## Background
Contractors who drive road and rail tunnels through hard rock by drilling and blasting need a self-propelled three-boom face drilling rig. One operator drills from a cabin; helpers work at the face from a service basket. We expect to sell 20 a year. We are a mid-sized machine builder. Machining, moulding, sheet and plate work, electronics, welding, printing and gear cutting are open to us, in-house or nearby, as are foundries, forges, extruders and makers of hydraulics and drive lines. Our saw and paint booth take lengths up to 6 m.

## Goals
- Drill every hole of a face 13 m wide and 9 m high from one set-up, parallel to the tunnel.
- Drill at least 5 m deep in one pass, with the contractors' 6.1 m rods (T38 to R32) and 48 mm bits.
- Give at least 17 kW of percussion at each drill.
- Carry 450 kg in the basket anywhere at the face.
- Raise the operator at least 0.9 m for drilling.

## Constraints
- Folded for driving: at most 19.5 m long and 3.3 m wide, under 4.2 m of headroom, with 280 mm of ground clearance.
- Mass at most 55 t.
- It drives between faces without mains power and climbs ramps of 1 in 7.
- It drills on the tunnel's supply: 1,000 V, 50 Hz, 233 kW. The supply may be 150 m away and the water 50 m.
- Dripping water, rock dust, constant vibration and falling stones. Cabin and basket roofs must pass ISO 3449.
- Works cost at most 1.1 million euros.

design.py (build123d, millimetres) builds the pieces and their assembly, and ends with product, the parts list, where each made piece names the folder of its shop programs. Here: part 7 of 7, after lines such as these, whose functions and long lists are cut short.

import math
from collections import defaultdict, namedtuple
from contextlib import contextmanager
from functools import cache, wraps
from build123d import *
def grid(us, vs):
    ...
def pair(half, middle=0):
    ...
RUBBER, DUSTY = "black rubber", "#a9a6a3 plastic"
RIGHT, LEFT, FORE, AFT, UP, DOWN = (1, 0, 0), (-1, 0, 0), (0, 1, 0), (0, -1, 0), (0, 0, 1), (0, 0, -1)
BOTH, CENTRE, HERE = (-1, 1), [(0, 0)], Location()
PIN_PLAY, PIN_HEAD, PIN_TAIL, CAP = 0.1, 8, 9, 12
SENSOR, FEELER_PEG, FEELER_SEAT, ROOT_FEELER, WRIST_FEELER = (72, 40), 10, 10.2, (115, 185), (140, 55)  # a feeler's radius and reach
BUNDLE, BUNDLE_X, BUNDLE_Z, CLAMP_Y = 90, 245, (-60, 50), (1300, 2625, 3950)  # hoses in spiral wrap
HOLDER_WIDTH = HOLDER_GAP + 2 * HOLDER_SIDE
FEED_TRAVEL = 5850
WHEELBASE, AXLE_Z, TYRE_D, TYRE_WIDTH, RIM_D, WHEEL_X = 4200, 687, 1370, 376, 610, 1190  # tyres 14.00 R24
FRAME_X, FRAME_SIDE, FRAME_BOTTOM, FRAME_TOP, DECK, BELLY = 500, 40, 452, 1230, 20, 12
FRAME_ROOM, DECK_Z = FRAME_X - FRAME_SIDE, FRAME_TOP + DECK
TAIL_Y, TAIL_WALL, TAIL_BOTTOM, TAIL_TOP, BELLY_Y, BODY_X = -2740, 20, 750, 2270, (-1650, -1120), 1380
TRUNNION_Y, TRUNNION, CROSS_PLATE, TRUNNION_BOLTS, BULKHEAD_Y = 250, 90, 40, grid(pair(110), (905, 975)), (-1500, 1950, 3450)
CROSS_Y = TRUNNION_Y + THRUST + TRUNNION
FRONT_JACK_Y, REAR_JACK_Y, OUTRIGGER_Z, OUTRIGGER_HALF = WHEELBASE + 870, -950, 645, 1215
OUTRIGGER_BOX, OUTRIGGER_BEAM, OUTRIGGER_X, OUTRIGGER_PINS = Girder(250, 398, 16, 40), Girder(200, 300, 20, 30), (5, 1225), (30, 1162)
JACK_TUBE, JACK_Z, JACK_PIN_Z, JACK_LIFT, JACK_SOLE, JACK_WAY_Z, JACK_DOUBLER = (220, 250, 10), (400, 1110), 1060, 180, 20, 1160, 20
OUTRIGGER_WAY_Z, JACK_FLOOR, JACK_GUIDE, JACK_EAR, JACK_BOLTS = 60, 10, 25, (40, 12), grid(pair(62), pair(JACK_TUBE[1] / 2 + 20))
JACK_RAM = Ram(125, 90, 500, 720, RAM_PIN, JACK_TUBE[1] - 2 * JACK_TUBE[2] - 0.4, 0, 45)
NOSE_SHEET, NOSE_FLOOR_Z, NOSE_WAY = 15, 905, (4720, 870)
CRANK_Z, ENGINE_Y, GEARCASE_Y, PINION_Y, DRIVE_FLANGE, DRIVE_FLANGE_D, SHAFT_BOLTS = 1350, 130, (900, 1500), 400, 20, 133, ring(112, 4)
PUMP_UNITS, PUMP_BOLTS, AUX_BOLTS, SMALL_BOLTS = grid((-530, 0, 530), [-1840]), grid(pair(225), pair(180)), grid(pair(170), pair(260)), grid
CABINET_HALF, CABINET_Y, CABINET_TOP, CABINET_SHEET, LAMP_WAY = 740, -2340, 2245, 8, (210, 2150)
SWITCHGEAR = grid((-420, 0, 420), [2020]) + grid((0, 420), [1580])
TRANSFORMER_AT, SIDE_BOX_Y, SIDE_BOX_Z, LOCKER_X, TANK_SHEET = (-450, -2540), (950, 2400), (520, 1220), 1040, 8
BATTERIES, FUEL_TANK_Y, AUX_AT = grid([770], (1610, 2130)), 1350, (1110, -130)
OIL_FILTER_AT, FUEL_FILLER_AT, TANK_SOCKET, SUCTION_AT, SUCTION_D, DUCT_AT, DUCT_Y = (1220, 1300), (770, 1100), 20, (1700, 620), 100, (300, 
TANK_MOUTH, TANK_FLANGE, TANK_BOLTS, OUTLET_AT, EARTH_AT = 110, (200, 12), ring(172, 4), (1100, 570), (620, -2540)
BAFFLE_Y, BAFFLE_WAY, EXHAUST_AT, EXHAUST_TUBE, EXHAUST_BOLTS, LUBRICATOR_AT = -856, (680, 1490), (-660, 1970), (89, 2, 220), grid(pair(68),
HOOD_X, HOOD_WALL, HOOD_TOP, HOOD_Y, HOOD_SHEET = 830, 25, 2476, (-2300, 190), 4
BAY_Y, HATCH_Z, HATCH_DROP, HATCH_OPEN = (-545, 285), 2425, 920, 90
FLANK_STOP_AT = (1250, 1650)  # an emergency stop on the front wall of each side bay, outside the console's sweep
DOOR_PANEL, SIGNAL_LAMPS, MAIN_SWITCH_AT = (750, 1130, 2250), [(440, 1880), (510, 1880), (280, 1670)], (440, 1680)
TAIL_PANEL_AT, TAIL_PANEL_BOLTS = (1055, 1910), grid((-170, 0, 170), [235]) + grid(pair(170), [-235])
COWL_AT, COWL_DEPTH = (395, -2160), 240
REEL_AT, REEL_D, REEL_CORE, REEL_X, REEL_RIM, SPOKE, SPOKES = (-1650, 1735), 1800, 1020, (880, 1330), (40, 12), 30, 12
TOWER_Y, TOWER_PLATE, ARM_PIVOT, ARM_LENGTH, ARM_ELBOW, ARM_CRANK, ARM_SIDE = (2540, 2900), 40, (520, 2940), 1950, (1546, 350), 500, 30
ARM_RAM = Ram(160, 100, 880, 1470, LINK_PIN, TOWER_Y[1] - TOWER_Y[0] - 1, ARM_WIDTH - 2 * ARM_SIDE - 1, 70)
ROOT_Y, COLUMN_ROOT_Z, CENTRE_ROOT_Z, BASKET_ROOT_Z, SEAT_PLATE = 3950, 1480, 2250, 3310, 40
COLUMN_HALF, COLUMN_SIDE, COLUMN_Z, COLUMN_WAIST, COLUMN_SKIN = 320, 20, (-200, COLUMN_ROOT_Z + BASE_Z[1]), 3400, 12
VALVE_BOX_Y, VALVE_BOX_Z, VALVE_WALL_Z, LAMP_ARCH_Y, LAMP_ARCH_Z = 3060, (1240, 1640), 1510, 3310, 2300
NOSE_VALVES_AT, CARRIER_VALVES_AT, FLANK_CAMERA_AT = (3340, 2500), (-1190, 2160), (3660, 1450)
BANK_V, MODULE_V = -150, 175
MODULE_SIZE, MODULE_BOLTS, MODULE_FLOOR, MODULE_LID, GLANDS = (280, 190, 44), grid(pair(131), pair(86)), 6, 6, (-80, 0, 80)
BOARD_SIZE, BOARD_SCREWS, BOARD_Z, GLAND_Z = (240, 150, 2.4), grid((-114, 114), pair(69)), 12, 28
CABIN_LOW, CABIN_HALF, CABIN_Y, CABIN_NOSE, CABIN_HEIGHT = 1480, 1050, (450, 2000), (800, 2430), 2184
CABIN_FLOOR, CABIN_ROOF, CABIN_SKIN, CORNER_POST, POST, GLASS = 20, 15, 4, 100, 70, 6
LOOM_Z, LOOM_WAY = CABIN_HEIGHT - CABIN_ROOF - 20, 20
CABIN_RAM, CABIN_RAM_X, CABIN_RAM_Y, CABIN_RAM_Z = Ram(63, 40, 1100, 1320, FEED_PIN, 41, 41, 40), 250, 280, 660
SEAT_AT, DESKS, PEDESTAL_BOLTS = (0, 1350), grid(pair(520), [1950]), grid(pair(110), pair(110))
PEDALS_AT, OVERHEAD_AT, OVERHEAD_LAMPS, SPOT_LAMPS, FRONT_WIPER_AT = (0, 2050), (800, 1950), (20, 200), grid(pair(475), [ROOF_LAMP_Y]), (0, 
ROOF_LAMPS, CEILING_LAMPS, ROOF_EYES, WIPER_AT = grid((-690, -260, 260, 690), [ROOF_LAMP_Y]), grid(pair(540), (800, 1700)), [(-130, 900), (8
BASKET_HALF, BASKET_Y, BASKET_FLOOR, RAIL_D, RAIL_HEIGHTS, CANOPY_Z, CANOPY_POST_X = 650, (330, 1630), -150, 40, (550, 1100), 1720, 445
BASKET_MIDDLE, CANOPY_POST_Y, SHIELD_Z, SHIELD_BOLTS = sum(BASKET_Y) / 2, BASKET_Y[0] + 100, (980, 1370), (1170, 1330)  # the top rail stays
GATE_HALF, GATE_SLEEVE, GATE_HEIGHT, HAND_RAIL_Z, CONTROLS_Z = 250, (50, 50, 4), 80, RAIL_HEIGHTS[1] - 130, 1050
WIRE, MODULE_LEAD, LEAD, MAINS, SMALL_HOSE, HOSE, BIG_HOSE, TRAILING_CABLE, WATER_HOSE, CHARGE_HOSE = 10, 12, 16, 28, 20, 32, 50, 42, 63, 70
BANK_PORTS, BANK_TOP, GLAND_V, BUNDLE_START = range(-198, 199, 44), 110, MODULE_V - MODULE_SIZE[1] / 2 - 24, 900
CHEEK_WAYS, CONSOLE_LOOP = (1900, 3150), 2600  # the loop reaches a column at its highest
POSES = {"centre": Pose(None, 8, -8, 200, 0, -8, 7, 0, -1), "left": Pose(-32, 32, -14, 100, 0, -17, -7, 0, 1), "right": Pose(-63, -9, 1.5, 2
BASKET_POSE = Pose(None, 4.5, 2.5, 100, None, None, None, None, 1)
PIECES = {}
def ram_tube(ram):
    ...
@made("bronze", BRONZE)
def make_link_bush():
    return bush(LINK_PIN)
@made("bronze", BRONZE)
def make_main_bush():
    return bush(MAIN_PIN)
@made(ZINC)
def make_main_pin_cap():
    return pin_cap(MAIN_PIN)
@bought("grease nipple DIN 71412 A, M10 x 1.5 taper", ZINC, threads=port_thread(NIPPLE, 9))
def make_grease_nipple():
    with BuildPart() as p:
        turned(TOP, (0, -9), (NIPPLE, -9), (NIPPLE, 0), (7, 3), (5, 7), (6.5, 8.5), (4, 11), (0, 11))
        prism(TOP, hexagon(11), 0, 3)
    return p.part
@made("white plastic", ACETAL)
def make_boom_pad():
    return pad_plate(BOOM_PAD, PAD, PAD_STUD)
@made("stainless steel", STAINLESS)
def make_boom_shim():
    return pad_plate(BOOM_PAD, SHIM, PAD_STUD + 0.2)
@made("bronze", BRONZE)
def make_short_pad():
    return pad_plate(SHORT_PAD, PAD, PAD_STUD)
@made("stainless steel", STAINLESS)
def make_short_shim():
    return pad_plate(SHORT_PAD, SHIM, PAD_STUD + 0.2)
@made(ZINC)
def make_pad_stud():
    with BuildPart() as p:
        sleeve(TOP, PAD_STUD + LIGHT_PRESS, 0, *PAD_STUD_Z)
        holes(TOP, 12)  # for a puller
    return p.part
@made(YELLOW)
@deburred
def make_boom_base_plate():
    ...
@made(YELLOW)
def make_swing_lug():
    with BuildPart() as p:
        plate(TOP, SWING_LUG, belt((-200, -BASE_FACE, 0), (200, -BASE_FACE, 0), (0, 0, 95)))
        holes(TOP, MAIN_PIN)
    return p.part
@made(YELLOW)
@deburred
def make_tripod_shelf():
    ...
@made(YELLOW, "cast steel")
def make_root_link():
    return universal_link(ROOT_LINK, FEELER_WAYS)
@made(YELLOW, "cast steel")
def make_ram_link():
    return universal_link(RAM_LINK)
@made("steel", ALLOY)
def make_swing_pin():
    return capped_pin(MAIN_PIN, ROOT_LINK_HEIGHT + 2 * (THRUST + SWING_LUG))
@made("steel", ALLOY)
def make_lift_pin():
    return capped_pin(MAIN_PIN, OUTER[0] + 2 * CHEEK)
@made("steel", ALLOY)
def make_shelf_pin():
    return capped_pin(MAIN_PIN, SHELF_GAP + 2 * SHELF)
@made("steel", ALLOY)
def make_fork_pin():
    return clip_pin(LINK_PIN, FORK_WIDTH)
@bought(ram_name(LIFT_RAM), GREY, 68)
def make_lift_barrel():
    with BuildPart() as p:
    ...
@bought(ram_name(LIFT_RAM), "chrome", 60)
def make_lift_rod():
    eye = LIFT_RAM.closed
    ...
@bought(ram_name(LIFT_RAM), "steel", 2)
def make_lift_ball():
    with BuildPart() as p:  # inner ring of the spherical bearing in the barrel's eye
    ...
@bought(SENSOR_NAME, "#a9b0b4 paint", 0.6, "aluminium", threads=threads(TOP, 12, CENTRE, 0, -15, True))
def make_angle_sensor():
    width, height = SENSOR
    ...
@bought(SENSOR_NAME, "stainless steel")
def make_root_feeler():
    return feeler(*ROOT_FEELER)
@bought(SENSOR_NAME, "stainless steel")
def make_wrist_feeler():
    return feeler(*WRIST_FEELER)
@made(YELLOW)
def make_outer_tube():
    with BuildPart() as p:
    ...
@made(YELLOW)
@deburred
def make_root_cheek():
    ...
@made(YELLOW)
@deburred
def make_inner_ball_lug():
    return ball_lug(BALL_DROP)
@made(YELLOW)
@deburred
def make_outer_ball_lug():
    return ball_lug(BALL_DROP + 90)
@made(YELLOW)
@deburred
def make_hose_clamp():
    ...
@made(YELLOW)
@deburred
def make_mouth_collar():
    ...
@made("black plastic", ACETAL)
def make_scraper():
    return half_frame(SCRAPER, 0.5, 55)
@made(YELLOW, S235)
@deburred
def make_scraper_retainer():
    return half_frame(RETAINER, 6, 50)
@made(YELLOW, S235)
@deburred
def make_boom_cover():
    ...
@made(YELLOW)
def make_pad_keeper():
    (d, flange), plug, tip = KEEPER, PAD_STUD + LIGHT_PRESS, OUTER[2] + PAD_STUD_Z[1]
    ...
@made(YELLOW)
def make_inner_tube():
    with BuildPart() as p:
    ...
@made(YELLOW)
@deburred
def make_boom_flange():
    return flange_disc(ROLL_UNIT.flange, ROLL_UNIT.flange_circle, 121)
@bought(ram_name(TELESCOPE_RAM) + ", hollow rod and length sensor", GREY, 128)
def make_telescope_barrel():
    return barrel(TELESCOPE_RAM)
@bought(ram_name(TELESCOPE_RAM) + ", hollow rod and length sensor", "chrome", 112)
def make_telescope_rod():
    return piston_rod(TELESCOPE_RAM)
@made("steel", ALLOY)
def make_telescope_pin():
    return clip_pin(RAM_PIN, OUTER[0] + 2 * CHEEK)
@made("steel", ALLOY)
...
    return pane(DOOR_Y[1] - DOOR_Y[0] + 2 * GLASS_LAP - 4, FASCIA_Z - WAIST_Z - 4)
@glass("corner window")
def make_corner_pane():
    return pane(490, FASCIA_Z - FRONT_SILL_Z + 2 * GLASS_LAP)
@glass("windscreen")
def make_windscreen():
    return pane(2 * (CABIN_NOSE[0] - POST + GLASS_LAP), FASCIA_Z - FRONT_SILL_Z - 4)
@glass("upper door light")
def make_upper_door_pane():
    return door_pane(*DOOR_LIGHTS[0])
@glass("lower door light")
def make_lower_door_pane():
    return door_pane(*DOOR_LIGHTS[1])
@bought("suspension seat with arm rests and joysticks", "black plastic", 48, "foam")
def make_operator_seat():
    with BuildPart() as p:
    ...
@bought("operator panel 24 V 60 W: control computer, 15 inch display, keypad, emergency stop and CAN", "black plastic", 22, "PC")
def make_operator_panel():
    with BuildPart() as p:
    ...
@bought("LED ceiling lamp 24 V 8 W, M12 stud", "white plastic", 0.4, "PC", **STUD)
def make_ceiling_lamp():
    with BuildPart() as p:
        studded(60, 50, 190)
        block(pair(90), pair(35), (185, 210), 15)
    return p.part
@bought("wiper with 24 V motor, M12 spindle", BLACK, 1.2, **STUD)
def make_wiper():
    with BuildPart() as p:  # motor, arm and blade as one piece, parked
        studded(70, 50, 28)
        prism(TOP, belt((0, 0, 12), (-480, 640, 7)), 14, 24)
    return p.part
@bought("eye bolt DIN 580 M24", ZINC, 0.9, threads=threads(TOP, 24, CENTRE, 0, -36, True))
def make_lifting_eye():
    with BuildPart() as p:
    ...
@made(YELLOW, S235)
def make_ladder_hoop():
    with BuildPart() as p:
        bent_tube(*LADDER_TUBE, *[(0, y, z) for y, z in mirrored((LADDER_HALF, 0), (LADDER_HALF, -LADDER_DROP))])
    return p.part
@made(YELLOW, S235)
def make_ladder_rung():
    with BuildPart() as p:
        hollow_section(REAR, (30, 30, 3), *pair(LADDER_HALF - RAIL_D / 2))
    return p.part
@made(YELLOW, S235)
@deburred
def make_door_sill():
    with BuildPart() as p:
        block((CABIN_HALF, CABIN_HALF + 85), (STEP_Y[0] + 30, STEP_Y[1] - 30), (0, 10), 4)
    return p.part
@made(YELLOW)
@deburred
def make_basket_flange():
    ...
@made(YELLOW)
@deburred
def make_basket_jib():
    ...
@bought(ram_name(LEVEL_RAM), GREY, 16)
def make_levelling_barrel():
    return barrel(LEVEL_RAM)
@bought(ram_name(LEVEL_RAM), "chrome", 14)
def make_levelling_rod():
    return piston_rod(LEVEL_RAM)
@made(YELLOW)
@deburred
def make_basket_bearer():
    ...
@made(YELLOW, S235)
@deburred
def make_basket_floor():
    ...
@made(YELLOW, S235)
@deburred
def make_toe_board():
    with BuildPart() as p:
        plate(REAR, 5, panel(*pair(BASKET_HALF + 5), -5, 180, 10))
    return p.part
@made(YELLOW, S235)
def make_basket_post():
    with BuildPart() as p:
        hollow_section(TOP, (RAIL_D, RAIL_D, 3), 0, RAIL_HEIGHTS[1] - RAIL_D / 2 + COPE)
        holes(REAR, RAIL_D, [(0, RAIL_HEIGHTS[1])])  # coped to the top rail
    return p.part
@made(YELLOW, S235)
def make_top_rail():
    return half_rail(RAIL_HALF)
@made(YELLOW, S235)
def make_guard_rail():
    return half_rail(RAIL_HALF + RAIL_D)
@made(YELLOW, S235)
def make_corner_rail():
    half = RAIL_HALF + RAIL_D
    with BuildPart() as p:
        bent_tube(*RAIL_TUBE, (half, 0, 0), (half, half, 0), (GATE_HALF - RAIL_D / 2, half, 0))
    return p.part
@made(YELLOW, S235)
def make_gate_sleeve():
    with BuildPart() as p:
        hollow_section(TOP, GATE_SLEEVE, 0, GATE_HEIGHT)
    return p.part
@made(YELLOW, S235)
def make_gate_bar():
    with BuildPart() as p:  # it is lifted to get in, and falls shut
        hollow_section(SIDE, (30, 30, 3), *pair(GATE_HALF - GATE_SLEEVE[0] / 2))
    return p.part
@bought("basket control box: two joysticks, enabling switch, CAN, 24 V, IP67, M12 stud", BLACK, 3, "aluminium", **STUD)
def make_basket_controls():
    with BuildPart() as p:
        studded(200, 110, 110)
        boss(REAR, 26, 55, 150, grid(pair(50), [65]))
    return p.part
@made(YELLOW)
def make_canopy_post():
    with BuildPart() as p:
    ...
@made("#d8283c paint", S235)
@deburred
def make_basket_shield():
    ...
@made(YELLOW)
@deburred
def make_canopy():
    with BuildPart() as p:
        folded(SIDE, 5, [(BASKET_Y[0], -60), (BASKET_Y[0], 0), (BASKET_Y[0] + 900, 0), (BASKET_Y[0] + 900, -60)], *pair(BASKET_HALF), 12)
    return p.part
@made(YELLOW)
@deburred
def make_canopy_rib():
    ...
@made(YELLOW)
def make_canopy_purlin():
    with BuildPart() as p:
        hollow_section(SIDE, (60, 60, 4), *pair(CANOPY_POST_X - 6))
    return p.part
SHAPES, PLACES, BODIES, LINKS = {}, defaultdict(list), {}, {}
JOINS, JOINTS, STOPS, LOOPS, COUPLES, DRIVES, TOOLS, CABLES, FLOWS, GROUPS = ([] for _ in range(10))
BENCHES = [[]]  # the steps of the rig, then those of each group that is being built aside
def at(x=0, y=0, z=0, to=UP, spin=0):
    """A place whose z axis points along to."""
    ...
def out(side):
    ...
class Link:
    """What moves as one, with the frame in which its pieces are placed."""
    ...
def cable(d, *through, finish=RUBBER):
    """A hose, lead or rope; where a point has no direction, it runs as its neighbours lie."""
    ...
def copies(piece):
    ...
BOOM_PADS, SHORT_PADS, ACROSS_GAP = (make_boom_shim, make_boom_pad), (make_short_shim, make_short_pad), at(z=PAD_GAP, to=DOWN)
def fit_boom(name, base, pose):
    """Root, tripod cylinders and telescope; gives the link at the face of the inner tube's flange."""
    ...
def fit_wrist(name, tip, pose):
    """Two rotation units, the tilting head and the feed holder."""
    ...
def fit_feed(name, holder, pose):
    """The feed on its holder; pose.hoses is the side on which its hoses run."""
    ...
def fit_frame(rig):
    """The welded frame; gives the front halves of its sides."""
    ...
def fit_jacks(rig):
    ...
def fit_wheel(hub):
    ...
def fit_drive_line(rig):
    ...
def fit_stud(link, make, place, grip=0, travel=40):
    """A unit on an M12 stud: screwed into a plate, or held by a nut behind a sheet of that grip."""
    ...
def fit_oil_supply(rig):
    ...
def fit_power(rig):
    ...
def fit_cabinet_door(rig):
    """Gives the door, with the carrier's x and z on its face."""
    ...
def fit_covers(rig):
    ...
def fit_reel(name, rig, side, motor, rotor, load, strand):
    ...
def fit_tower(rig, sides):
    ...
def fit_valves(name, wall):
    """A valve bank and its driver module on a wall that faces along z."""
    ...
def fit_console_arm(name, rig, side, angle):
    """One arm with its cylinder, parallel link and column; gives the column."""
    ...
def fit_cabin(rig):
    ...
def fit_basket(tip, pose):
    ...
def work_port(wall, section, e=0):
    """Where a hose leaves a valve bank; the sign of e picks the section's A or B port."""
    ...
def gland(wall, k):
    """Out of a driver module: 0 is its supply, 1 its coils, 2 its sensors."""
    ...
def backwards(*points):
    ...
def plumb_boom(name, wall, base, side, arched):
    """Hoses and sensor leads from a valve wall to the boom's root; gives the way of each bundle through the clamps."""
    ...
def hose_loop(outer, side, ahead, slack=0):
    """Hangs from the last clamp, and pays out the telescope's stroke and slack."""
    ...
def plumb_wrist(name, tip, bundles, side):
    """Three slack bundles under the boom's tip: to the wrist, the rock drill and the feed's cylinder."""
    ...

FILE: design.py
def plumb_basket(tip, bundles, side):
    outer, basket, level = (LINKS[f"basket {part}"] for part in ("lift", "levelling", "levelling barrel"))
    deck, sensor_x, face = basket.shifted(at(z=BASKET_FLOOR)).via, -HOLDER_WIDTH / 2 - CAP - SENSOR[1] / 2, CANOPY_POST_Y + CORNER_POST / 2 + 25
    fork, hole = tip.via(side * 60, 150, -520, (0, 0.3, 1)), deck(350, BASKET_MIDDLE - 350, -5, UP)
    cable(BUNDLE, *bundles[0], *hose_loop(outer, side, 0), fork, finish=DUSTY)
    cable(BUNDLE, *bundles[1], *hose_loop(outer, side, 100), tip.via(side * 250, 1100, -1150), hole, finish=DUSTY)
    for e in pair(12):
        cable(SMALL_HOSE, fork, level.via(side * 75, 230 + e, -60), level.via(side * 24, 120 + e, 60, out(-side)))
    cable(WIRE, fork, tip.via(-260, 550, -450), basket.via(sensor_x, 0, -SENSOR[0] / 2, UP))
    cable(WIRE, hole, deck(CANOPY_POST_X, face - 18, 250, UP), deck(CANOPY_POST_X, face, CONTROLS_Z - 55, UP))
    cable(WIRE, deck(CANOPY_POST_X - 100, face, CONTROLS_Z, LEFT), *[deck(x, CANOPY_POST_Y - 30, CONTROLS_Z, LEFT) for x in pair(-220)], deck(34 - CANOPY_POST_X, face, CONTROLS_Z, LEFT))


def aboard(x, y, z, way=None):
    """A point of a hose or lead on the carrier."""
    return "carrier", Vector(x, y, z), way and Vector(way)


def duct(side, u, v, end):
    """Down through the deck, then forward inside the frame as far as end."""
    run = (270, -700, 1130), (250, -CROSS_Y, 1130), (250, 50, 1120), (130, CROSS_Y, 1120), (130, 560, 1120), *[(370, y, 1000) for y in GEARCASE_Y], (DUCT_AT[0], BULKHEAD_Y[1], DUCT_AT[1])
    return aboard(side * 265 + u, DUCT_Y - v, DECK_Z, DOWN), *[aboard(side * x + u, y, z + v, FORE) for x, y, z in run if y <= end]


def through_baffle(x, rise=0):
    return aboard(x, BAFFLE_Y, BAFFLE_WAY[1] + rise, FORE)


def through_tower(x, z):
    return aboard(x, TOWER_Y[0] - 60, z, FORE), aboard(x, TOWER_Y[1] + 60, z + 200, FORE)


def to_wall(name, wall, rise, lane):
    """Out through a cheek of the tower, and to a column in a hanging loop."""
    side, y = (1 if name in ("basket", "right") else -1), NOSE_VALVES_AT[0]
    if name in ("centre", "basket"):
        return [aboard(side * COLUMN_HALF, y, CHEEK_WAYS[0] + rise, out(side))]
    mouth, entry = aboard(side * COLUMN_HALF, y, CHEEK_WAYS[1] + rise, out(side)), wall.via(-side * 400, BANK_V - 420, 330)
    middle, span = (mouth[1] + entry[1]) / 2, (entry[1] - mouth[1]).X
    bight = aboard(middle.X + side * 100, y - 200 + rise, middle.Z - math.sqrt(CONSOLE_LOOP ** 2 - span ** 2) / 2, out(side))
    return aboard(side * 100, y - 100, CHEEK_WAYS[1] - 400, UP), mouth, aboard(side * 600, y - 200 + rise, CHEEK_WAYS[1] - 400, DOWN), bight, entry, wall.via(lane / 2 - side * 150, BANK_V - 330, 330)


def into_tower(e):
    """From the basket's valve wall in between the tower's cheeks."""
    y, z = NOSE_VALVES_AT[0] + 60, CHEEK_WAYS[0]
    return aboard(COLUMN_HALF + 200, y, z + 200), aboard(COLUMN_HALF, y + e, z + 40, LEFT)


def wire_carrier(walls, bank, door):
    """Mains, 24 V and CAN; gives the start of the cabin's cable."""
    p, (reel_y, reel_z), (charger_x, low), (breaker_x, _) = aboard, REEL_AT, *SWITCHGEAR[3:]
    inside, tail, secondary = CABINET_Y - 70, TAIL_PANEL_AT[0], p(TRANSFORMER_AT[0] + 90, TRANSFORMER_AT[1], DECK_Z + 250, RIGHT)
    cable(TRAILING_CABLE, p(1900, -5200, 21, (-0.4, 1, 0)), p(1250, -3700, 21), p(tail, -3000, 900), p(tail, TAIL_Y, 1330, FORE), p(tail, -2330, 1380))
    cable(TRAILING_CABLE, p(HOOD_X + 50, reel_y, reel_z - 9, LEFT), p(HOOD_X - 30, reel_y, reel_z, LEFT), p(740, reel_y - 150, 1830), p(620, CABINET_Y, 1950, AFT), p(540, inside - 70, 1850), p(breaker_x + 40, inside, low + 170, DOWN))
    for (x, z), (u, v), way in zip(SWITCHGEAR, PUMP_UNITS, (-620, -210, 210)):
        cable(MAINS, p(breaker_x + x / 8, inside - 40, low - 170, DOWN), p(210, inside - 220 + x / 10, low - 100), p(x, inside - 120, z - 240), p(x, inside, z - 150, UP))
        cable(MAINS, p(x + math.copysign(90, way - x), inside - 40, 1950, out(way - x)), p(way, CABINET_Y, 1950, FORE), p(u, v + 60, DECK_Z + 550, FORE))
    cable(LEAD, p(breaker_x, inside, low - 170, DOWN), p(0, inside - 40, DECK_Z + 30, LEFT), p(TRANSFORMER_AT[0] + 90, TRANSFORMER_AT[1], DECK_Z + 80, LEFT))
    cable(LEAD, secondary, p(charger_x - 90, inside, low, RIGHT))
    for source in (p(540, inside - 70, 1850, DOWN), p(TRANSFORMER_AT[0] + 90, TRANSFORMER_AT[1] - 60, DECK_Z + 60, RIGHT)):
        cable(LEAD, source, p(EARTH_AT[0] - 10, EARTH_AT[1], DECK_Z + 10, RIGHT), finish="#7fae2c plastic")
    for x, z in (*SIGNAL_LAMPS, MAIN_SWITCH_AT):  # they cross to the door at its hinge
        cable(WIRE, p(charger_x, CABINET_Y - 130, low, AFT), p(-560, TAIL_Y + 170, 1720, LEFT), door.via(-520, 50, 1780, RIGHT), door.via(x - 120, 70, 1780, RIGHT), door.via(x, 20, z, AFT))
    to_lamps = p(charger_x + 90, inside, low + 100, RIGHT), *[p(LAMP_WAY[0], y, LAMP_WAY[1], FORE) for y in pair(20, CABINET_Y)]
    for x in (-COWL_AT[0], 0, COWL_AT[0]):
        cable(WIRE, *to_lamps, p(x, COWL_AT[1], HOOD_TOP - 16, UP))
    cable(MODULE_LEAD, *to_lamps, p(520, -1300, 2250), *backwards(*gland(bank, 0)))
    to_deck = p(265, CABINET_Y, 1340, FORE), p(265, DUCT_Y - 250, 1340, FORE)
    from_charger = p(charger_x + 90, inside, low - 80, RIGHT), *to_deck
    cable(MODULE_LEAD, secondary, *to_deck, p(0, DUCT_Y - 130, 1340, LEFT), *duct(-1, 30, -50, GEARCASE_Y[1]), p(-200, SUCTION_AT[0], SUCTION_AT[1] + 85, DOWN))
    for e, (x, y) in zip(pair(12), BATTERIES):  # from the charger; from starter motor and alternator
        terminal = p(x, y + 15 * e, SIDE_BOX_Z[0] + 220, DOWN)
        cable(LEAD, *from_charger, *duct(1, e, -50, GEARCASE_Y[1]), p(FRAME_X, SUCTION_AT[0] + e, SUCTION_AT[1], RIGHT), p(620, SUCTION_AT[0] + 12 * e, 820), terminal)
        cable(LEAD, p(150 + e, 40, 1100, FORE), *duct(1, e + 20, -30, GEARCASE_Y[1])[4:], *[p(u, SUCTION_AT[0] + e, SUCTION_AT[1] - 18, RIGHT) for u in (440, FRAME_X)], p(620, SUCTION_AT[0] + 12 * e, 840), terminal)
    cable(LEAD, *[p(x, y - 180 * s, SIDE_BOX_Z[0] + 220, (0, 0, -s)) for s, (x, y) in zip(BOTH, BATTERIES)])
    cable(WIRE, *gland(bank, 2), p(450, DUCT_Y, 1750), through_baffle(420, 30), p(190, -600, 1550, LEFT))  # the engine's control unit
    cable(WIRE, *gland(bank, 2), p(300, DUCT_Y, 1750, DOWN), *duct(1, 20, 20, 560), p(150, GEARCASE_Y[0], 1180, FORE))  # the gearbox's shift valves
    for wall in (*walls.values(), bank):
        cable(WIRE, gland(wall, 1)[0], wall.via(BANK_PORTS[5], BANK_V + 135, 45, AFT))
    loom = through_tower(0, 1310)
    for k, (name, wall) in enumerate(walls.items()):
        cable(MODULE_LEAD, *from_charger, *duct(1, 14 * k - 21, -15, BULKHEAD_Y[1]), *loom, *to_wall(name, wall, -34, 0), wall.via(GLANDS[0], BANK_V - 250, 170),
              wall.via(GLANDS[0], BANK_V + 110, 160), wall.via(GLANDS[0], GLAND_V, GLAND_Z, FORE))
    cable(WIRE, loom[1], p(-50, LUBRICATOR_AT[1] - 120, 1500, FORE))
    for s, hand in zip(BOTH, ("left", "right")):
        column = walls[hand]
        cable(WIRE, gland(column, 1)[0], column.via(-150, 15, 90), column.via(-285, 300, 80, FORE), column.via(-285, 560, 80), column.via(-70, 750, 80), column.via(0, LAMP_ARCH_Z - VALVE_WALL_Z - 10, 78, FORE))
        cable(WIRE, *gland(walls["basket"], 2), *into_tower(0), p(s * 70, TOWER_Y[1] + 60, 1460, AFT), LINKS[f"{hand} console barrel"].via(0, 170, ram_tube(ARM_RAM) / 2 + 24, DOWN))
        cable(WIRE, loom[1], p(s * 190, FLANK_CAMERA_AT[0] - 120, 1600), p(s * (COLUMN_HALF - 20), *FLANK_CAMERA_AT, out(s)))
        cable(WIRE, *from_charger, p(s * 400, DUCT_Y - 40, 1480), through_baffle(s * 605, 45), p(s * 600, -480, 1720), p(s * HOOD_X, 30, 1740, (s, 1, 0)), p(s * 1100, 200, FLANK_STOP_AT[1], out(s)),
              p(s * FLANK_STOP_AT[0], BAY_Y[1] + HOOD_SHEET - 20, FLANK_STOP_AT[1], FORE))
        cable(WIRE, *to_lamps, p(s * 650, CABINET_Y + 80, LAMP_WAY[1]), p(s * 775, CABINET_Y - 60, LAMP_WAY[1], AFT), p(s * HOOD_X, CABINET_Y - 260, LAMP_WAY[1], out(s)), p(s * tail, TAIL_Y - 4, TAIL_PANEL_AT[1] + 130, AFT))
    return *from_charger, *duct(1, 30, -10, 560), p(-200, 780, 1200), p(-400, 900, 1400)


def wire_cabin(cabin, supply):
    p, (left, right) = cabin.via, DESKS
    cable(MAINS, *supply, p(left[0], 700, 0, UP), p(left[0], 950, 120, FORE), p(left[0], left[1] - 55, 120, FORE))
    cable(WIRE, p(left[0] + 55, left[1], 60, RIGHT), p(right[0] - 55, right[1], 60, RIGHT))
    cable(WIRE, p(left[0] + 55, left[1] + 20, 60, RIGHT), p(PEDALS_AT[0] - 150, PEDALS_AT[1], CABIN_FLOOR + 15, RIGHT))
    cable(WIRE, p(left[0], left[1] + 55, 60, FORE), p(-150, CABIN_NOSE[1] - 70, 200), p(FRONT_WIPER_AT[0], CABIN_NOSE[1] - 16, FRONT_WIPER_AT[1], FORE))
    corner = (CORNER_POST + 15 - CABIN_HALF, CABIN_Y[0] + CORNER_POST + 15)
    lamps = [p(x, y - 32, LOOM_Z, RIGHT if y > 1000 or x < 0 else LEFT) for x, y in (*CEILING_LAMPS[:2], *CEILING_LAMPS[:1:-1])]
    cable(WIRE, p(left[0] - 55, left[1], 60, LEFT), p(corner[0], 900, 40, AFT), p(*corner, 250, UP), p(*corner, LOOM_Z - 200, UP), *lamps)
    cable(WIRE, p(*corner, 250, UP), p(WIPER_AT[0] - 150, corner[1], WIPER_AT[1] - 20), p(WIPER_AT[0], CABIN_Y[0] + 16, WIPER_AT[1], AFT))
    for x, y in ROOF_LAMPS + SPOT_LAMPS:
        u, v = CEILING_LAMPS[3 if x > 0 else 1]
        cable(WIRE, p(u, v + 25, LOOM_Z, FORE), p(x, y - 162, LOOM_Z, FORE), p(x, y - 20, LOOM_Z, FORE))
    (u, v), (y, z) = CEILING_LAMPS[2], OVERHEAD_AT
    for x in OVERHEAD_LAMPS:
        cable(WIRE, p(u, v + 25, LOOM_Z, FORE), p(x + 40, y + 110, z + 120), p(x, y + 20, z, AFT))


def plumb_supplies(walls, bank):
    """Oil from the tank by the pumps to the valve banks, and back by cooler and filter; water, air and fuel."""
    p, (reel_y, reel_z), pumps_y = aboard, REEL_AT, PUMP_UNITS[0][1]
    branch = p(-265, DUCT_Y + 55, DECK_Z - 40, UP)
    cable(CHARGE_HOSE, p(140 - FRAME_ROOM, SUCTION_AT[0] - 140, SUCTION_AT[1], AFT), p(-320, 850, 780), p(-120, 620, 1050), p(0, CROSS_Y + 20, 1090, AFT), p(0, 80, 1030, AFT), p(-260, -200, 1060),
          p(-245, -CROSS_Y - 20, 1090, AFT), p(-265, -800, 1070, AFT), branch)
    for x, y in PUMP_UNITS:
        cable(BIG_HOSE, branch, p((x - 265) / 2, DUCT_Y - 60, DECK_Z + 70), p(x, y + 630, DECK_Z + 180, UP))
    tees = {"return": p(0, 3150, 1600, UP), "water": p(-60, 3150, 1520, UP), "air": p(*LUBRICATOR_AT, DECK_Z + 340, UP)}
    for (name, wall), side, pump, u in zip(walls.items(), 2 * BOTH, (1, 1, 0, 2), (26, 26, -26, -26)):
        def to_bank(rise, lane):
            return *to_wall(name, wall, rise, lane), wall.via(lane, BANK_V - 220, 250), wall.via(lane, BANK_V - 55, BANK_TOP, DOWN)

        cable(BIG_HOSE, p(PUMP_UNITS[pump][0] + 50 * side, pumps_y + 630, DECK_Z + 420, UP), p(side * 265, DUCT_Y - 60, DECK_Z + 480), *duct(side, u, 30, BULKHEAD_Y[1]),
              *through_tower(side * 70, 1310 + u), *to_bank(0, side * 110))
        cable(BIG_HOSE, tees["return"], *to_bank(52, side * 50))
        if name in POSES:
            cable(HOSE, tees["water"], *to_bank(-60, 0))
            cable(SMALL_HOSE, tees["air"], *to_bank(-88, -side * 35))
    filter_top = p(-OIL_FILTER_AT[0] + 70, sum(SIDE_BOX_Y) - OIL_FILTER_AT[1], SIDE_BOX_Z[1] + 110, LEFT)
    cooler = [(p(100 - AUX_AT[0], AUX_AT[1] + 140, z, RIGHT), p(-680, -50, z - 200), p(x, -500, 1560), *backwards(through_baffle(x, -50))) for x, z in ((-440, 2150), (-500, 2000))]
    for port, v, ahead in ((cooler[0], -20, [*through_tower(0, 1230), tees["return"]]), (cooler[1], -45, [p(-380, 2200, 1250), p(-600, 2100, 1330, LEFT), filter_top])):
        cable(BIG_HOSE, *port, p(-380, DUCT_Y + 70, 1390), *duct(-1, 0, v, BULKHEAD_Y[1]), *ahead)
    inlet, outlet = (bank.via(u, BANK_V, BANK_TOP, UP) for u in pair(210))  # the carrier's bank is fed by a pump unit or by the diesel
    cable(HOSE, inlet, p(PUMP_UNITS[2][0], pumps_y + 800, DECK_Z + 380, DOWN))
    cable(HOSE, inlet, p(400, DUCT_Y + 50, 1750), through_baffle(410, -20), p(190, -600, 1400, LEFT))
    cable(HOSE, outlet, p(-300, DUCT_Y - 50, 1850), through_baffle(-410, 25), *backwards(*cooler[0][:3]))
    cable(SMALL_HOSE, p(445, pumps_y + 800, DECK_Z + 255, LEFT), through_baffle(420, -50), p(190, -560, 1360, LEFT))  # positioning on diesel power
    cable(WATER_HOSE, p(-2700, -6000, 32, (0.5, 1, 0)), p(-1900, -4300, 480), p(-TAIL_PANEL_AT[0] - 60, TAIL_Y - 20, 1330, (0.2, 1, 0.3)), p(-TAIL_PANEL_AT[0], -2290, 1450))
    cable(WATER_HOSE, p(-HOOD_X, reel_y, reel_z, RIGHT), p(-700, reel_y + 280, 1800), through_baffle(-710, -20), p(-660, -520, 1690), p(-HOOD_X, -290, 1750, LEFT), p(90 - AUX_AT[0], AUX_AT[1] - 140, 1750, LEFT))
    for s, end in zip(BOTH, (tees["water"], p(50, LUBRICATOR_AT[1] - 120, 1450, FORE))):  # water from the booster, air from the compressor; oil and fuel to the diesel
        cable(HOSE, p(s * AUX_AT[0] - (140 if s > 0 else -100), AUX_AT[1] + 140, 1850, out(-s)), p(s * 640, -130, 1700), p(s * 560, -600, 1480), *backwards(through_baffle(s * 550, -55)), p(s * 400, DUCT_Y + 100, 1370),
              *duct(s, -45 * s, -20, BULKHEAD_Y[1]), *through_tower(s * 60, 1210), end)
        cable(LEAD if s > 0 else HOSE - 2, p(s * FRAME_X, *OUTLET_AT, out(-s)), p(s * 440, *OUTLET_AT, out(-s)), p(s * 340, 980, 620), p(s * 300, 820, 760), p(s * 130, 620, 1030), p(s * 65, CROSS_Y + 20, 1080, AFT), p(s * 65, 40, 1100, AFT))


def plumb_carrier(nose, bank):
    """The basket's bank also works front jacks, outriggers and console; the carrier's bank works the rest."""
    p, (reel_y, reel_z), (duct_x, duct_z) = aboard, REEL_AT, DUCT_AT

    def below(section, e, side, u, v, end):
        return work_port(bank, section, e), p(side * 265 + u + e, DUCT_Y - v, 1750, DOWN), *duct(side, u + e, v, end)

    for (k, s, hand), e in grid(((0, -1, "left"), (1, 1, "right")), pair(12)):
        slide, down = LINKS[f"{hand} outrigger"], (*into_tower(e), p(s * 40 + e, 3200, DECK_Z, DOWN))
        cable(SMALL_HOSE, work_port(nose, 4 + k, e), *down, *[p(s * duct_x + e, y, duct_z, FORE) for y in (BULKHEAD_Y[2], WHEELBASE + 100)], *[p(s * x, NOSE_WAY[0] + e, NOSE_WAY[1], out(s)) for x in (440, 520)],
              p(s * 1000, FRONT_JACK_Y + e, 950, out(s)), slide.via(OUTRIGGER_X[1] - 150, e, 560), slide.via(OUTRIGGER_X[1] + 40, 0.8 * e, JACK_Z[1] - OUTRIGGER_Z - 10, DOWN),
              slide.via(OUTRIGGER_X[1] + 50, 0.8 * e, JACK_PIN_Z - JACK_RAM.neck - OUTRIGGER_Z, DOWN))
        inlet = [p(s * 12, FRONT_JACK_Y - y, OUTRIGGER_Z + OUTRIGGER_WAY_Z + e, FORE) for y in (160, 100)]
        cable(SMALL_HOSE, work_port(nose, 6 + k, e), *down, p(s * duct_x + e, BULKHEAD_Y[2], duct_z + 25, FORE), p(s * 150, 4500, 980 + e), *inlet, p(s * (OUTRIGGER_PINS[0] + 60), FRONT_JACK_Y + 0.8 * e, OUTRIGGER_Z + 50, out(s)))
        cable(SMALL_HOSE, work_port(nose, 8 + k, e), *into_tower(e), p(s * 70, TOWER_Y[1] + 60, 1420 + e, AFT), LINKS[f"{hand} console barrel"].via(2 * e, 130, ram_tube(ARM_RAM) / 2 + 24, DOWN))
        cable(SMALL_HOSE, work_port(bank, k, e), p(s * 600, DUCT_Y - 20, 1880), through_baffle(s * (670 + e), 55), p(s * 700, -480 + e, 1720), p(s * HOOD_X, -270 + e, 1830, out(s)),
              p(s * (AUX_AT[0] - 115) - 25, -270 + e, 1830, out(s)))  # booster and compressor
        cable(SMALL_HOSE, work_port(bank, 2 + k, e), *[p(s * 330, DUCT_Y + e, z, DOWN) for z in (1750, DECK_Z - 10)], p(s * FRAME_ROOM, REAR_JACK_Y + e, JACK_WAY_Z, out(s)),
              p(s * (FRAME_X + 60), REAR_JACK_Y + 0.8 * e, JACK_Z[1] - 5, DOWN), p(s * (FRAME_X + 70), REAR_JACK_Y + 0.8 * e, JACK_PIN_Z - JACK_RAM.neck, DOWN))
        cable(SMALL_HOSE, work_port(bank, 8 + k, e), p(s * 600, reel_y + 200, 1900 + e), p(s * 740, reel_y + 40, 1750 + e), p(s * HOOD_X, reel_y + e, reel_z - 30, out(s)))
        cable(SMALL_HOSE, *below(4, e, s, 0, 55, 50), p(s * 390, 190, 930), p(s * (CABIN_RAM_X + 19), CABIN_RAM_Y - 50, CABIN_RAM_Z + 105 + e, out(-s)))
    for e in pair(12):
        cable(SMALL_HOSE, *below(5, e, -1, -40, -45, -700), p(-350 + e, -520, 800), LINKS["steering barrel"].via(48, 120 + e, 0, LEFT))
    cable(LEAD, *below(6, 0, 1, 10, -45, -CROSS_Y), p(380, -80, 980), p(380, 0, AXLE_Z + 110, DOWN))
    for section, e in zip((6, 7), pair(9)):  # service brakes; release of the parking brake
        cable(LEAD, *below(section, e, 1, -30, -45, BULKHEAD_Y[1]), p(250 + e, 2450, 840, FORE), p(50 + e, BULKHEAD_Y[2], AXLE_Z + 70, FORE), p(300 + e, 3850, 740), p(350 + e, WHEELBASE - 110, AXLE_Z, FORE))

def fit_rig():
    rig, walls = Link("carrier", HERE), {}
    fit_tower(rig, fit_frame(rig))
    roots = {name: rig.shifted(at(0, ROOT_Y, z)) for name, z in (("centre", CENTRE_ROOT_Z), ("basket", BASKET_ROOT_Z))}
    for side, name in zip(BOTH, ("centre", "basket")):
        walls[name] = fit_valves(name, rig.shifted(at(side * COLUMN_HALF, *NOSE_VALVES_AT, out(side), 90 * side)))
        fit_stud(rig, make_emergency_stop, at(side * FLANK_STOP_AT[0], BAY_Y[1] + HOOD_SHEET, FLANK_STOP_AT[1], FORE), HOOD_SHEET)
        fit_stud(rig, make_camera, at(side * COLUMN_HALF, *FLANK_CAMERA_AT, out(side), 180))  # the way ahead, which the console hides from the lowered cabin
    for side, name in zip(BOTH, ("left", "right")):
        column = fit_console_arm(name, rig, side, POSES[name].arm)
        roots[name], walls[name] = column.shifted(at(0, ROOT_Y, COLUMN_ROOT_Z)), column.wall
    fit_oil_supply(rig)
    fit_jacks(rig)
    wheels = fit_drive_line(rig)
    fit_power(rig)
    bank = fit_valves("carrier", rig.shifted(at(HOOD_X - HOOD_WALL, *CARRIER_VALVES_AT, LEFT, -90)))
    fit_reel("cable reel", rig, 1, make_cable_reel_motor, make_cable_reel_rotor, make_wound_cable, TRAILING_CABLE)
    fit_reel("hose reel", rig, -1, make_hose_reel_motor, make_hose_reel_rotor, make_wound_hose, WATER_HOSE)
    cabin = fit_cabin(rig)
    for wheel in wheels:
        fit_wheel(wheel)
    for name, pose in {**POSES, "basket": BASKET_POSE}.items():
        tip = fit_boom(name, roots[name], pose)
        bundles = plumb_boom(name, walls[name], roots[name], pose.hoses, pose.arm is not None)
        if name in POSES:
            fit_feed(name, fit_wrist(name, tip, pose), pose)
            plumb_wrist(name, tip, bundles, pose.hoses)
        else:
            fit_basket(tip, pose)
            plumb_basket(tip, bundles, pose.hoses)
    wire_cabin(cabin, wire_carrier(walls, bank, fit_cabinet_door(rig)))
    plumb_supplies(walls, bank)
    plumb_carrier(walls["basket"], bank)
    fit_covers(rig)


if __name__ == "__main__":
    fit_rig()
    assembly = Compound(children=[
        *copies("Tail wall"),  # Tail wall
        *copies("Frame side"),  # Frame side
        *copies("Front frame side"),  # Front frame side
        *copies("Bulkhead"),  # Bulkhead
        *copies("Axle cross plate"),  # Axle cross plate
        *copies("Cabin ram hanger"),  # Cabin ram hanger
        *copies("Axle seat"),  # Axle seat
        *copies("Outrigger box flange"),  # Outrigger box flange
        *copies("Outrigger box web"),  # Outrigger box web
        *copies("Outrigger collar"),  # Outrigger collar
        *copies("Tower floor"),  # Tower floor
        *copies("Nose floor"),  # Nose floor
        *copies("Nose deck"),  # Nose deck
        *copies("Jack packer"),  # Jack packer
        *copies("Jack housing"),  # Jack housing
        *copies("Jack cap"),  # Jack cap
        *copies("Jack ear"),  # Jack ear
        *copies("Jack doubler"),  # Jack doubler
        *copies("Outrigger gusset"),  # Outrigger gusset
        *copies("Front fender"),  # Front fender
        *copies("Belly plate"),  # Belly plate
        *copies("Rear deck"),  # Rear deck
        *copies("Bumper"),  # Bumper
        *copies("Cabinet"),  # Cabinet
        *copies("Cabinet roof"),  # Cabinet roof
        *copies("Mast foot"),  # Mast foot
        *copies("Cabin mast"),  # Cabin mast
        *copies("Bumper cap"),  # Bumper cap
        *copies("Reel skirt"),  # Reel skirt
        *copies("Wheel house"),  # Wheel house
        *copies("Rear fender"),  # Rear fender
        *copies("Hood wall"),  # Hood wall
        *copies("Side bay"),  # Side bay
        *copies("Hatch rail"),  # Hatch rail
        *copies("Hood front"),  # Hood front
        *copies("Radiator baffle"),  # Radiator baffle
        *copies("Oil tank"),  # Oil tank
        *copies("Tank socket"),  # Tank socket
        *copies("Cleaning socket"),  # Cleaning socket
        *copies("Oil tank end"),  # Oil tank end
        *copies("Side locker"),  # Side locker
        *copies("Locker partition"),  # Locker partition
        *copies("Locker end"),  # Locker end
        *copies("Step stringer"),  # Step stringer
        *copies("Step tread"),  # Step tread
        *copies("Step riser"),  # Step riser
        *copies("Tower back"),  # Tower back
        *copies("Tower front"),  # Tower front
        *copies("Front deck"),  # Front deck
        *copies("Tower cheek"),  # Tower cheek
        *copies("Tower yoke"),  # Tower yoke
        *copies("Boom seat"),  # Boom seat
        *copies("Valve bank"),  # Valve bank
        *copies("Bolt M10x25"),  # Bolt M10x25
        *copies("Module case"),  # Module case
        *copies("Gap pad"),  # Gap pad
        *copies("Valve driver board"),  # Valve driver board
        *copies("Bolt M3x8"),  # Bolt M3x8
        *copies("Cable gland"),  # Cable gland
        *copies("Module gasket"),  # Module gasket
        *copies("Module lid"),  # Module lid
        *copies("Bolt M6x60"),  # Bolt M6x60
        *copies("Emergency stop"),  # Emergency stop
        *copies("Camera"),  # Camera
        *copies("Console barrel"),  # Console barrel
        *copies("Console rod"),  # Console rod
        *copies("Tower ram pin"),  # Tower ram pin
        *copies("Circlip 60"),  # Circlip 60
        *copies("Parallel link"),  # Parallel link
        *copies("Parallel bush"),  # Parallel bush
        *copies("Grease nipple"),  # Grease nipple
        *copies("Parallel pin"),  # Parallel pin
        *copies("Bolt M16x40"),  # Bolt M16x40
        *copies("Arm side"),  # Arm side
        *copies("Arm back"),  # Arm back
        *copies("Arm belly"),  # Arm belly
        *copies("Arm hub"),  # Arm hub
        *copies("Arm bush"),  # Arm bush
        *copies("Column back"),  # Column back
        *copies("Column side"),  # Column side
        *copies("Column front"),  # Column front
        *copies("Column hub"),  # Column hub
        *copies("Column lug"),  # Column lug
        *copies("Column skin"),  # Column skin
        *copies("Valve box side"),  # Valve box side
        *copies("Lamp arch"),  # Lamp arch
        *copies("Work lamp"),  # Work lamp
        *copies("Nut M12"),  # Nut M12
        *copies("Valve hood"),  # Valve hood
        *copies("Bolt M8x16"),  # Bolt M8x16
        *copies("Column pin"),  # Column pin
        *copies("Arm pin cap"),  # Arm pin cap
        *copies("Bolt M20x40"),  # Bolt M20x40
        *copies("Arm pin"),  # Arm pin
        *copies("Crank pin"),  # Crank pin
        *copies("Charge pump"),  # Charge pump
        *copies("Bolt M12x35"),  # Bolt M12x35
        *copies("Drain plug"),  # Drain plug
        *copies("Lubricator"),  # Lubricator
        *copies("Bolt M8x25"),  # Bolt M8x25
        *copies("Outrigger beam flange"),  # Outrigger beam flange
        *copies("Outrigger beam web"),  # Outrigger beam web
        *copies("Outrigger barrel"),  # Outrigger barrel
        *copies("Outrigger rod"),  # Outrigger rod
        *copies("Outrigger beam pin"),  # Outrigger beam pin
        *copies("Short shim"),  # Short shim
        *copies("Short pad"),  # Short pad
        *copies("Pad stud"),  # Pad stud
        *copies("Outrigger box pin"),  # Outrigger box pin
        *copies("Circlip 30"),  # Circlip 30
        *copies("Jack barrel"),  # Jack barrel
        *copies("Jack rod"),  # Jack rod
        *copies("Jack guide"),  # Jack guide
        *copies("Jack foot"),  # Jack foot
        *copies("Circlip 50"),  # Circlip 50
        *copies("Jack pin"),  # Jack pin
        *copies("Front axle"),  # Front axle
        *copies("Front pinion"),  # Front pinion
        *copies("Front hub"),  # Front hub
        *copies("Bolt M24x80"),  # Bolt M24x80
        *copies("Rear axle"),  # Rear axle
        *copies("Rear pinion"),  # Rear pinion
        *copies("Rear half shafts"),  # Rear half shafts
        *copies("Left knuckle"),  # Left knuckle
        *copies("Right knuckle"),  # Right knuckle
        *copies("Rear hub"),  # Rear hub
        *copies("Trunnion bracket"),  # Trunnion bracket
        *copies("Steering barrel"),  # Steering barrel
        *copies("Steering rod"),  # Steering rod
        *copies("Steering pin"),  # Steering pin
        *copies("Engine"),  # Engine
        *copies("Engine output"),  # Engine output
        *copies("Engine shaft"),  # Engine shaft
        *copies("Transmission"),  # Transmission
        *copies("Transmission output"),  # Transmission output
        *copies("Transmission input"),  # Transmission input
        *copies("Transmission idler"),  # Transmission idler
        *copies("Bolt M20x45"),  # Bolt M20x45
        *copies("Rear propeller shaft"),  # Rear propeller shaft
        *copies("Front propeller shaft"),  # Front propeller shaft
        *copies("Bolt M12x30"),  # Bolt M12x30
        *copies("Tie rod"),  # Tie rod
        *copies("Cabinet grommet"),  # Cabinet grommet
        *copies("Supply grommet"),  # Supply grommet
        *copies("Loom grommet"),  # Loom grommet
        *copies("Pump unit"),  # Pump unit
        *copies("Exhaust pipe"),  # Exhaust pipe
        *copies("Exhaust flange"),  # Exhaust flange
        *copies("Bolt M8x20"),  # Bolt M8x20
        *copies("Booster and cooler"),  # Booster and cooler
        *copies("Strut lug"),  # Strut lug
        *copies("Side hatch"),  # Side hatch
        *copies("Hinge fixed leaf"),  # Hinge fixed leaf
        *copies("Hinge moving leaf"),  # Hinge moving leaf
        *copies("Gas spring tube"),  # Gas spring tube
        *copies("Gas spring rod"),  # Gas spring rod
        *copies("Shoulder screw"),  # Shoulder screw
        *copies("Compressor"),  # Compressor
        *copies("Oil filter"),  # Oil filter
        *copies("Fuel filler"),  # Fuel filler
        *copies("Cleaning gasket"),  # Cleaning gasket
        *copies("Cleaning lid"),  # Cleaning lid
        *copies("Bolt M10x20"),  # Bolt M10x20
        *copies("Battery"),  # Battery
        *copies("Transformer"),  # Transformer
        *copies("Motor starter"),  # Motor starter
        *copies("Charger"),  # Charger
        *copies("Main breaker"),  # Main breaker
        *copies("Cable reel motor"),  # Cable reel motor
        *copies("Cable reel rotor"),  # Cable reel rotor
        *copies("Reel web"),  # Reel web
        *copies("Reel core"),  # Reel core
        *copies("Reel flange"),  # Reel flange
        *copies("Reel rim"),  # Reel rim
        *copies("Reel spoke"),  # Reel spoke
        *copies("Reel boss"),  # Reel boss
        *copies("Bolt M16x35"),  # Bolt M16x35
        *copies("Wound cable"),  # Wound cable
        *copies("Hose reel motor"),  # Hose reel motor
        *copies("Hose reel rotor"),  # Hose reel rotor
        *copies("Wound hose"),  # Wound hose
        *copies("Cabin barrel"),  # Cabin barrel
        *copies("Cabin rod"),  # Cabin rod
        *copies("Lug pin"),  # Lug pin
        *copies("Cabin floor"),  # Cabin floor
        *copies("Corner post"),  # Corner post
        *copies("Cabin post"),  # Cabin post
        *copies("Waist rail"),  # Waist rail
        *copies("Cabin roof"),  # Cabin roof
        *copies("Cabin back panel"),  # Cabin back panel
        *copies("Back fascia"),  # Back fascia
        *copies("Cabin front panel"),  # Cabin front panel
        *copies("Front fascia"),  # Front fascia
        *copies("Lift plate"),  # Lift plate
        *copies("Mast sleeve"),  # Mast sleeve
        *copies("Cabin bearer"),  # Cabin bearer
        *copies("Cabin ram lug"),  # Cabin ram lug
        *copies("Lift shield"),  # Lift shield
        *copies("Door sill"),  # Door sill
        *copies("Ladder hoop"),  # Ladder hoop
        *copies("Ladder rung"),  # Ladder rung
        *copies("Operator panel"),  # Operator panel
        *copies("Operator seat"),  # Operator seat
        *copies("Striker"),  # Striker
        *copies("Cabin door"),  # Cabin door
        *copies("Door handle"),  # Door handle
        *copies("Latch rose"),  # Latch rose
        *copies("Latch lever"),  # Latch lever
        *copies("Latch tongue"),  # Latch tongue
        *copies("Grab rail"),  # Grab rail
        *copies("Overhead console"),  # Overhead console
        *copies("Green lamp"),  # Green lamp
        *copies("Red lamp"),  # Red lamp
        *copies("Pedals"),  # Pedals
        *copies("Ceiling lamp"),  # Ceiling lamp
        *copies("Fascia grommet"),  # Fascia grommet
        *copies("Spot lamp"),  # Spot lamp
        *copies("Lifting eye"),  # Lifting eye
        *copies("Nut M24"),  # Nut M24
        *copies("Rear pane"),  # Rear pane
        *copies("Wiper"),  # Wiper
        *copies("Side pane"),  # Side pane
        *copies("Windscreen"),  # Windscreen
        *copies("Quarter pane"),  # Quarter pane
        *copies("Corner pane"),  # Corner pane
        *copies("Upper door pane"),  # Upper door pane
        *copies("Lower door pane"),  # Lower door pane
        *copies("Rim"),  # Rim
        *copies("Tyre"),  # Tyre
        *copies("Boom base plate"),  # Boom base plate
        *copies("Swing lug"),  # Swing lug
        *copies("Tripod shelf"),  # Tripod shelf
        *copies("Root link"),  # Root link
        *copies("Main bush"),  # Main bush
        *copies("Swing pin"),  # Swing pin
        *copies("Main pin cap"),  # Main pin cap
        *copies("Angle sensor"),  # Angle sensor
        *copies("Root feeler"),  # Root feeler
        *copies("Outer tube"),  # Outer tube
        *copies("Root cheek"),  # Root cheek
        *copies("Inner ball lug"),  # Inner ball lug
        *copies("Outer ball lug"),  # Outer ball lug
        *copies("Hose clamp"),  # Hose clamp
        *copies("Mouth collar"),  # Mouth collar
        *copies("Inner tube"),  # Inner tube
        *copies("Boom flange"),  # Boom flange
        *copies("Telescope barrel"),  # Telescope barrel
        *copies("Telescope rod"),  # Telescope rod
        *copies("Boom shim"),  # Boom shim
        *copies("Boom pad"),  # Boom pad
        *copies("Telescope pin"),  # Telescope pin
        *copies("Pad keeper"),  # Pad keeper
        *copies("Bolt M12x25"),  # Bolt M12x25
        *copies("Ram pin"),  # Ram pin
        *copies("Boom cover"),  # Boom cover
        *copies("Bolt M16x20"),  # Bolt M16x20
        *copies("Scraper"),  # Scraper
        *copies("Scraper retainer"),  # Scraper retainer
        *copies("Lift pin"),  # Lift pin
        *copies("Ram link"),  # Ram link
        *copies("Link bush"),  # Link bush
        *copies("Shelf pin"),  # Shelf pin
        *copies("Lift barrel"),  # Lift barrel
        *copies("Lift rod"),  # Lift rod
        *copies("Lift ball"),  # Lift ball
        *copies("Fork pin"),  # Fork pin
        *copies("Roll housing"),  # Roll housing
        *copies("Roll shaft"),  # Roll shaft
        *copies("Bolt M20x60"),  # Bolt M20x60
        *copies("Knee flange"),  # Knee flange
        *copies("Knee cheek"),  # Knee cheek
        *copies("Knee seat"),  # Knee seat
        *copies("Cross cut shaft"),  # Cross cut shaft
        *copies("Cross cut housing"),  # Cross cut housing
        *copies("Head flange"),  # Head flange
        *copies("Head cheek"),  # Head cheek
        *copies("Tilt hub"),  # Tilt hub
        *copies("Tilt barrel"),  # Tilt barrel
        *copies("Tilt rod"),  # Tilt rod
        *copies("Holder end"),  # Holder end
        *copies("Holder side"),  # Holder side
        *copies("Holder deck"),  # Holder deck
        *copies("Holder table"),  # Holder table
        *copies("Tilt pin"),  # Tilt pin
        *copies("Wrist feeler"),  # Wrist feeler
        *copies("Tilt ram pin"),  # Tilt ram pin
        *copies("Extension barrel"),  # Extension barrel
        *copies("Extension rod"),  # Extension rod
        *copies("Extension pin"),  # Extension pin
        *copies("Feed beam"),  # Feed beam
        *copies("Extension lug"),  # Extension lug
        *copies("Beam splice"),  # Beam splice
        *copies("Dowel"),  # Dowel
        *copies("Hose bracket"),  # Hose bracket
        *copies("Rail strip"),  # Rail strip
        *copies("Feed barrel"),  # Feed barrel
        *copies("Feed rod"),  # Feed rod
        *copies("Barrel support"),  # Barrel support
        *copies("Carriage sheave"),  # Carriage sheave
        *copies("Carriage sheave bush"),  # Carriage sheave bush
        *copies("Carriage pin"),  # Carriage pin
        *copies("Carriage cheek"),  # Carriage cheek
        *copies("Carriage shoe"),  # Carriage shoe
        *copies("Feed tail plate"),  # Feed tail plate
        *copies("End cheek"),  # End cheek
        *copies("End sheave"),  # End sheave
        *copies("End sheave bush"),  # End sheave bush
        *copies("Sheave spacer"),  # Sheave spacer
        *copies("Short spacer"),  # Short spacer
        *copies("Sheave pin"),  # Sheave pin
        *copies("Beam end pin"),  # Beam end pin
        *copies("Nose plate"),  # Nose plate
        *copies("Rod guide"),  # Rod guide
        *copies("Circlip 90"),  # Circlip 90
        *copies("Bolt M10x160"),  # Bolt M10x160
        *copies("Nut M10"),  # Nut M10
        *copies("Nose pad"),  # Nose pad
        *copies("Cradle"),  # Cradle
        *copies("Rope anchor"),  # Rope anchor
        *copies("Gear housing"),  # Gear housing
        *copies("Rotation motor"),  # Rotation motor
        *copies("Rotation motor shaft"),  # Rotation motor shaft
        *copies("Motor pinion"),  # Motor pinion
        *copies("Driver gear"),  # Driver gear
        *copies("Drive pin"),  # Drive pin
        *copies("Shank adapter"),  # Shank adapter
        *copies("Gear cover"),  # Gear cover
        *copies("Bolt M12x55"),  # Bolt M12x55
        *copies("Flushing head"),  # Flushing head
        *copies("Rod seal"),  # Rod seal
        *copies("Lantern ring"),  # Lantern ring
        *copies("Shank bush"),  # Shank bush
        *copies("Bolt M12x45"),  # Bolt M12x45
        *copies("Stop sleeve"),  # Stop sleeve
        *copies("Damper piston"),  # Damper piston
        *copies("Thrust ring"),  # Thrust ring
        *copies("O-ring 75x3"),  # O-ring 75x3
        *copies("O-ring 12x2"),  # O-ring 12x2
        *copies("Damper housing"),  # Damper housing
        *copies("Taper plug M16"),  # Taper plug M16
        *copies("Piston guide"),  # Piston guide
        *copies("Guide bush"),  # Guide bush
        *copies("O-ring 56x2"),  # O-ring 56x2
        *copies("Piston liner"),  # Piston liner
        *copies("Drill cylinder"),  # Drill cylinder
        *copies("Impact piston"),  # Impact piston
        *copies("Back head"),  # Back head
        *copies("Taper plug M22"),  # Taper plug M22
        *copies("Taper plug M33"),  # Taper plug M33
        *copies("Stem seal"),  # Stem seal
        *copies("Stem bush"),  # Stem bush
        *copies("Side bolt"),  # Side bolt
        *copies("Nut M20"),  # Nut M20
        *copies("Spool"),  # Spool
        *copies("Spool plug"),  # Spool plug
        *copies("Accumulator"),  # Accumulator
        *copies("Drum saddle"),  # Drum saddle
        *copies("Hose drum"),  # Hose drum
        *copies("Drum pin"),  # Drum pin
        *copies("Guide saddle"),  # Guide saddle
        *copies("Guide post"),  # Guide post
        *copies("Pad holder"),  # Pad holder
        *copies("Slide pad"),  # Slide pad
        *copies("Bolt M12x80"),  # Bolt M12x80
        *copies("Saddle tie"),  # Saddle tie
        *copies("Bolt M12x50"),  # Bolt M12x50
        *copies("Coupling"),  # Coupling
        *copies("Drill rod"),  # Drill rod
        *copies("Drill bit"),  # Drill bit
        *copies("Extension lug pin"),  # Extension lug pin
        *copies("Basket flange"),  # Basket flange
        *copies("Basket jib"),  # Basket jib
        *copies("Levelling barrel"),  # Levelling barrel
        *copies("Levelling rod"),  # Levelling rod
        *copies("Basket floor"),  # Basket floor
        *copies("Basket bearer"),  # Basket bearer
        *copies("Toe board"),  # Toe board
        *copies("Basket post"),  # Basket post
        *copies("Gate bar"),  # Gate bar
        *copies("Gate sleeve"),  # Gate sleeve
        *copies("Top rail"),  # Top rail
        *copies("Guard rail"),  # Guard rail
        *copies("Corner rail"),  # Corner rail
        *copies("Canopy post"),  # Canopy post
        *copies("Canopy"),  # Canopy
        *copies("Canopy rib"),  # Canopy rib
        *copies("Canopy purlin"),  # Canopy purlin
        *copies("Basket shield"),  # Basket shield
        *copies("Basket controls"),  # Basket controls
        *copies("Door stop"),  # Door stop
        *copies("Door gasket"),  # Door gasket
        *copies("Cabinet door"),  # Cabinet door
        *copies("White lamp"),  # White lamp
        *copies("Isolator handle"),  # Isolator handle
        *copies("Hinge strip"),  # Hinge strip
        *copies("Tail panel"),  # Tail panel
        *copies("Tail lamp"),  # Tail lamp
        *copies("Hood top"),  # Hood top
        *copies("Lamp cowl"),  # Lamp cowl
        *copies("Cowl back"),  # Cowl back
    ])
    product = {
        "name": "Three-boom tunnel face drilling rig",
        "yearly": 20,

        "pieces": PIECES, "bodies": BODIES,
        "joins": JOINS,  # welds are MAG fillets, MIG on aluminium; panes are bonded with polyurethane; bolts go in with thread locker
        "joints": JOINTS, "stops": STOPS, "loops": LOOPS, "couples": COUPLES, "drives": DRIVES, "tools": TOOLS,
        # 1000 V, 170 A: trailing cable, the reel's slip rings, main breaker; three starters feed the 75 kW pump motors (55 A each) by 28 mm cables.
        # 230 V, 35 A: from the transformer to the charger and the charge pump (13 A). 24 V, 60 A: from the charger and two batteries in series, by 16 mm leads.
        # Each of five driver modules takes 24 V (11 A), the stop line and CAN by its first gland, feeds its valve coils (0.75 A each) and work lamp by the second, and reaches its CAN sensors by the third.
        # A drill boom's bank: two tripod cylinders, telescope, roll-over, cross-cut, tilt, extension, feed, percussion, rotation. Sensors: swing, lift, telescope, roll-over, cross-cut, tilt, extension, feed.
        # The basket's bank: two tripod cylinders, telescope, levelling, two front jacks, two outriggers, two console arms. Sensors: swing, lift, telescope, levelling, both console cylinders; the basket's controls and stop.
        # The carrier's bank: booster, compressor, two rear jacks, cabin lift, steering, service brakes, parking brake, two reels. Its third gland leads to the diesel's control unit and the gearbox's shift valves.
        # Each cylinder, rotation unit and motor has two hoses from its section; load-holding valves and spring brakes lock it when the pressure goes. End fittings and tees are left out
        # The cabin's cable feeds two operator panels, the pedals, twelve lamps and two wipers; the tower's loom feeds two cameras, two stops and the lubricator.
        # The stop buttons open the safety relay, which drops the starters and all valve coils and stops the diesel; the parking brake then goes on.
        "cables": CABLES,
        "order": GROUPS + BENCHES[0],
        "show": [
            {"move": {"right console arm": 45, "right lift": 14, "right swing": -8, "right cross-cut": 17, "right tilt": -10, "right telescope": 1200,
                      "left console arm": 25, "left lift": 14, "left swing": -14, "left tilt": 7, "left cross-cut": -1, "left telescope": 1200,
                      "centre telescope": 900, "basket lift": 26, "basket levelling": -26, "basket telescope": 1500}, "seconds": 2},
            {"move": {"right roll-over": -25, **{f"{name} extension": 1400 for name in POSES}}, "seconds": 1},
            {"move": {f"{name} {axis}": value for name in POSES for axis, value in (("feed", FEED_TRAVEL), ("rotation", 1440))}, "seconds": 2.2, "steady": True},
            {"move": {f"{name} feed": 0 for name in POSES}, "seconds": 0.8},
        ],
        "spec": {"grams": 43e6, "volts": 1000, "watts": 233000, "flows": FLOWS},
    }
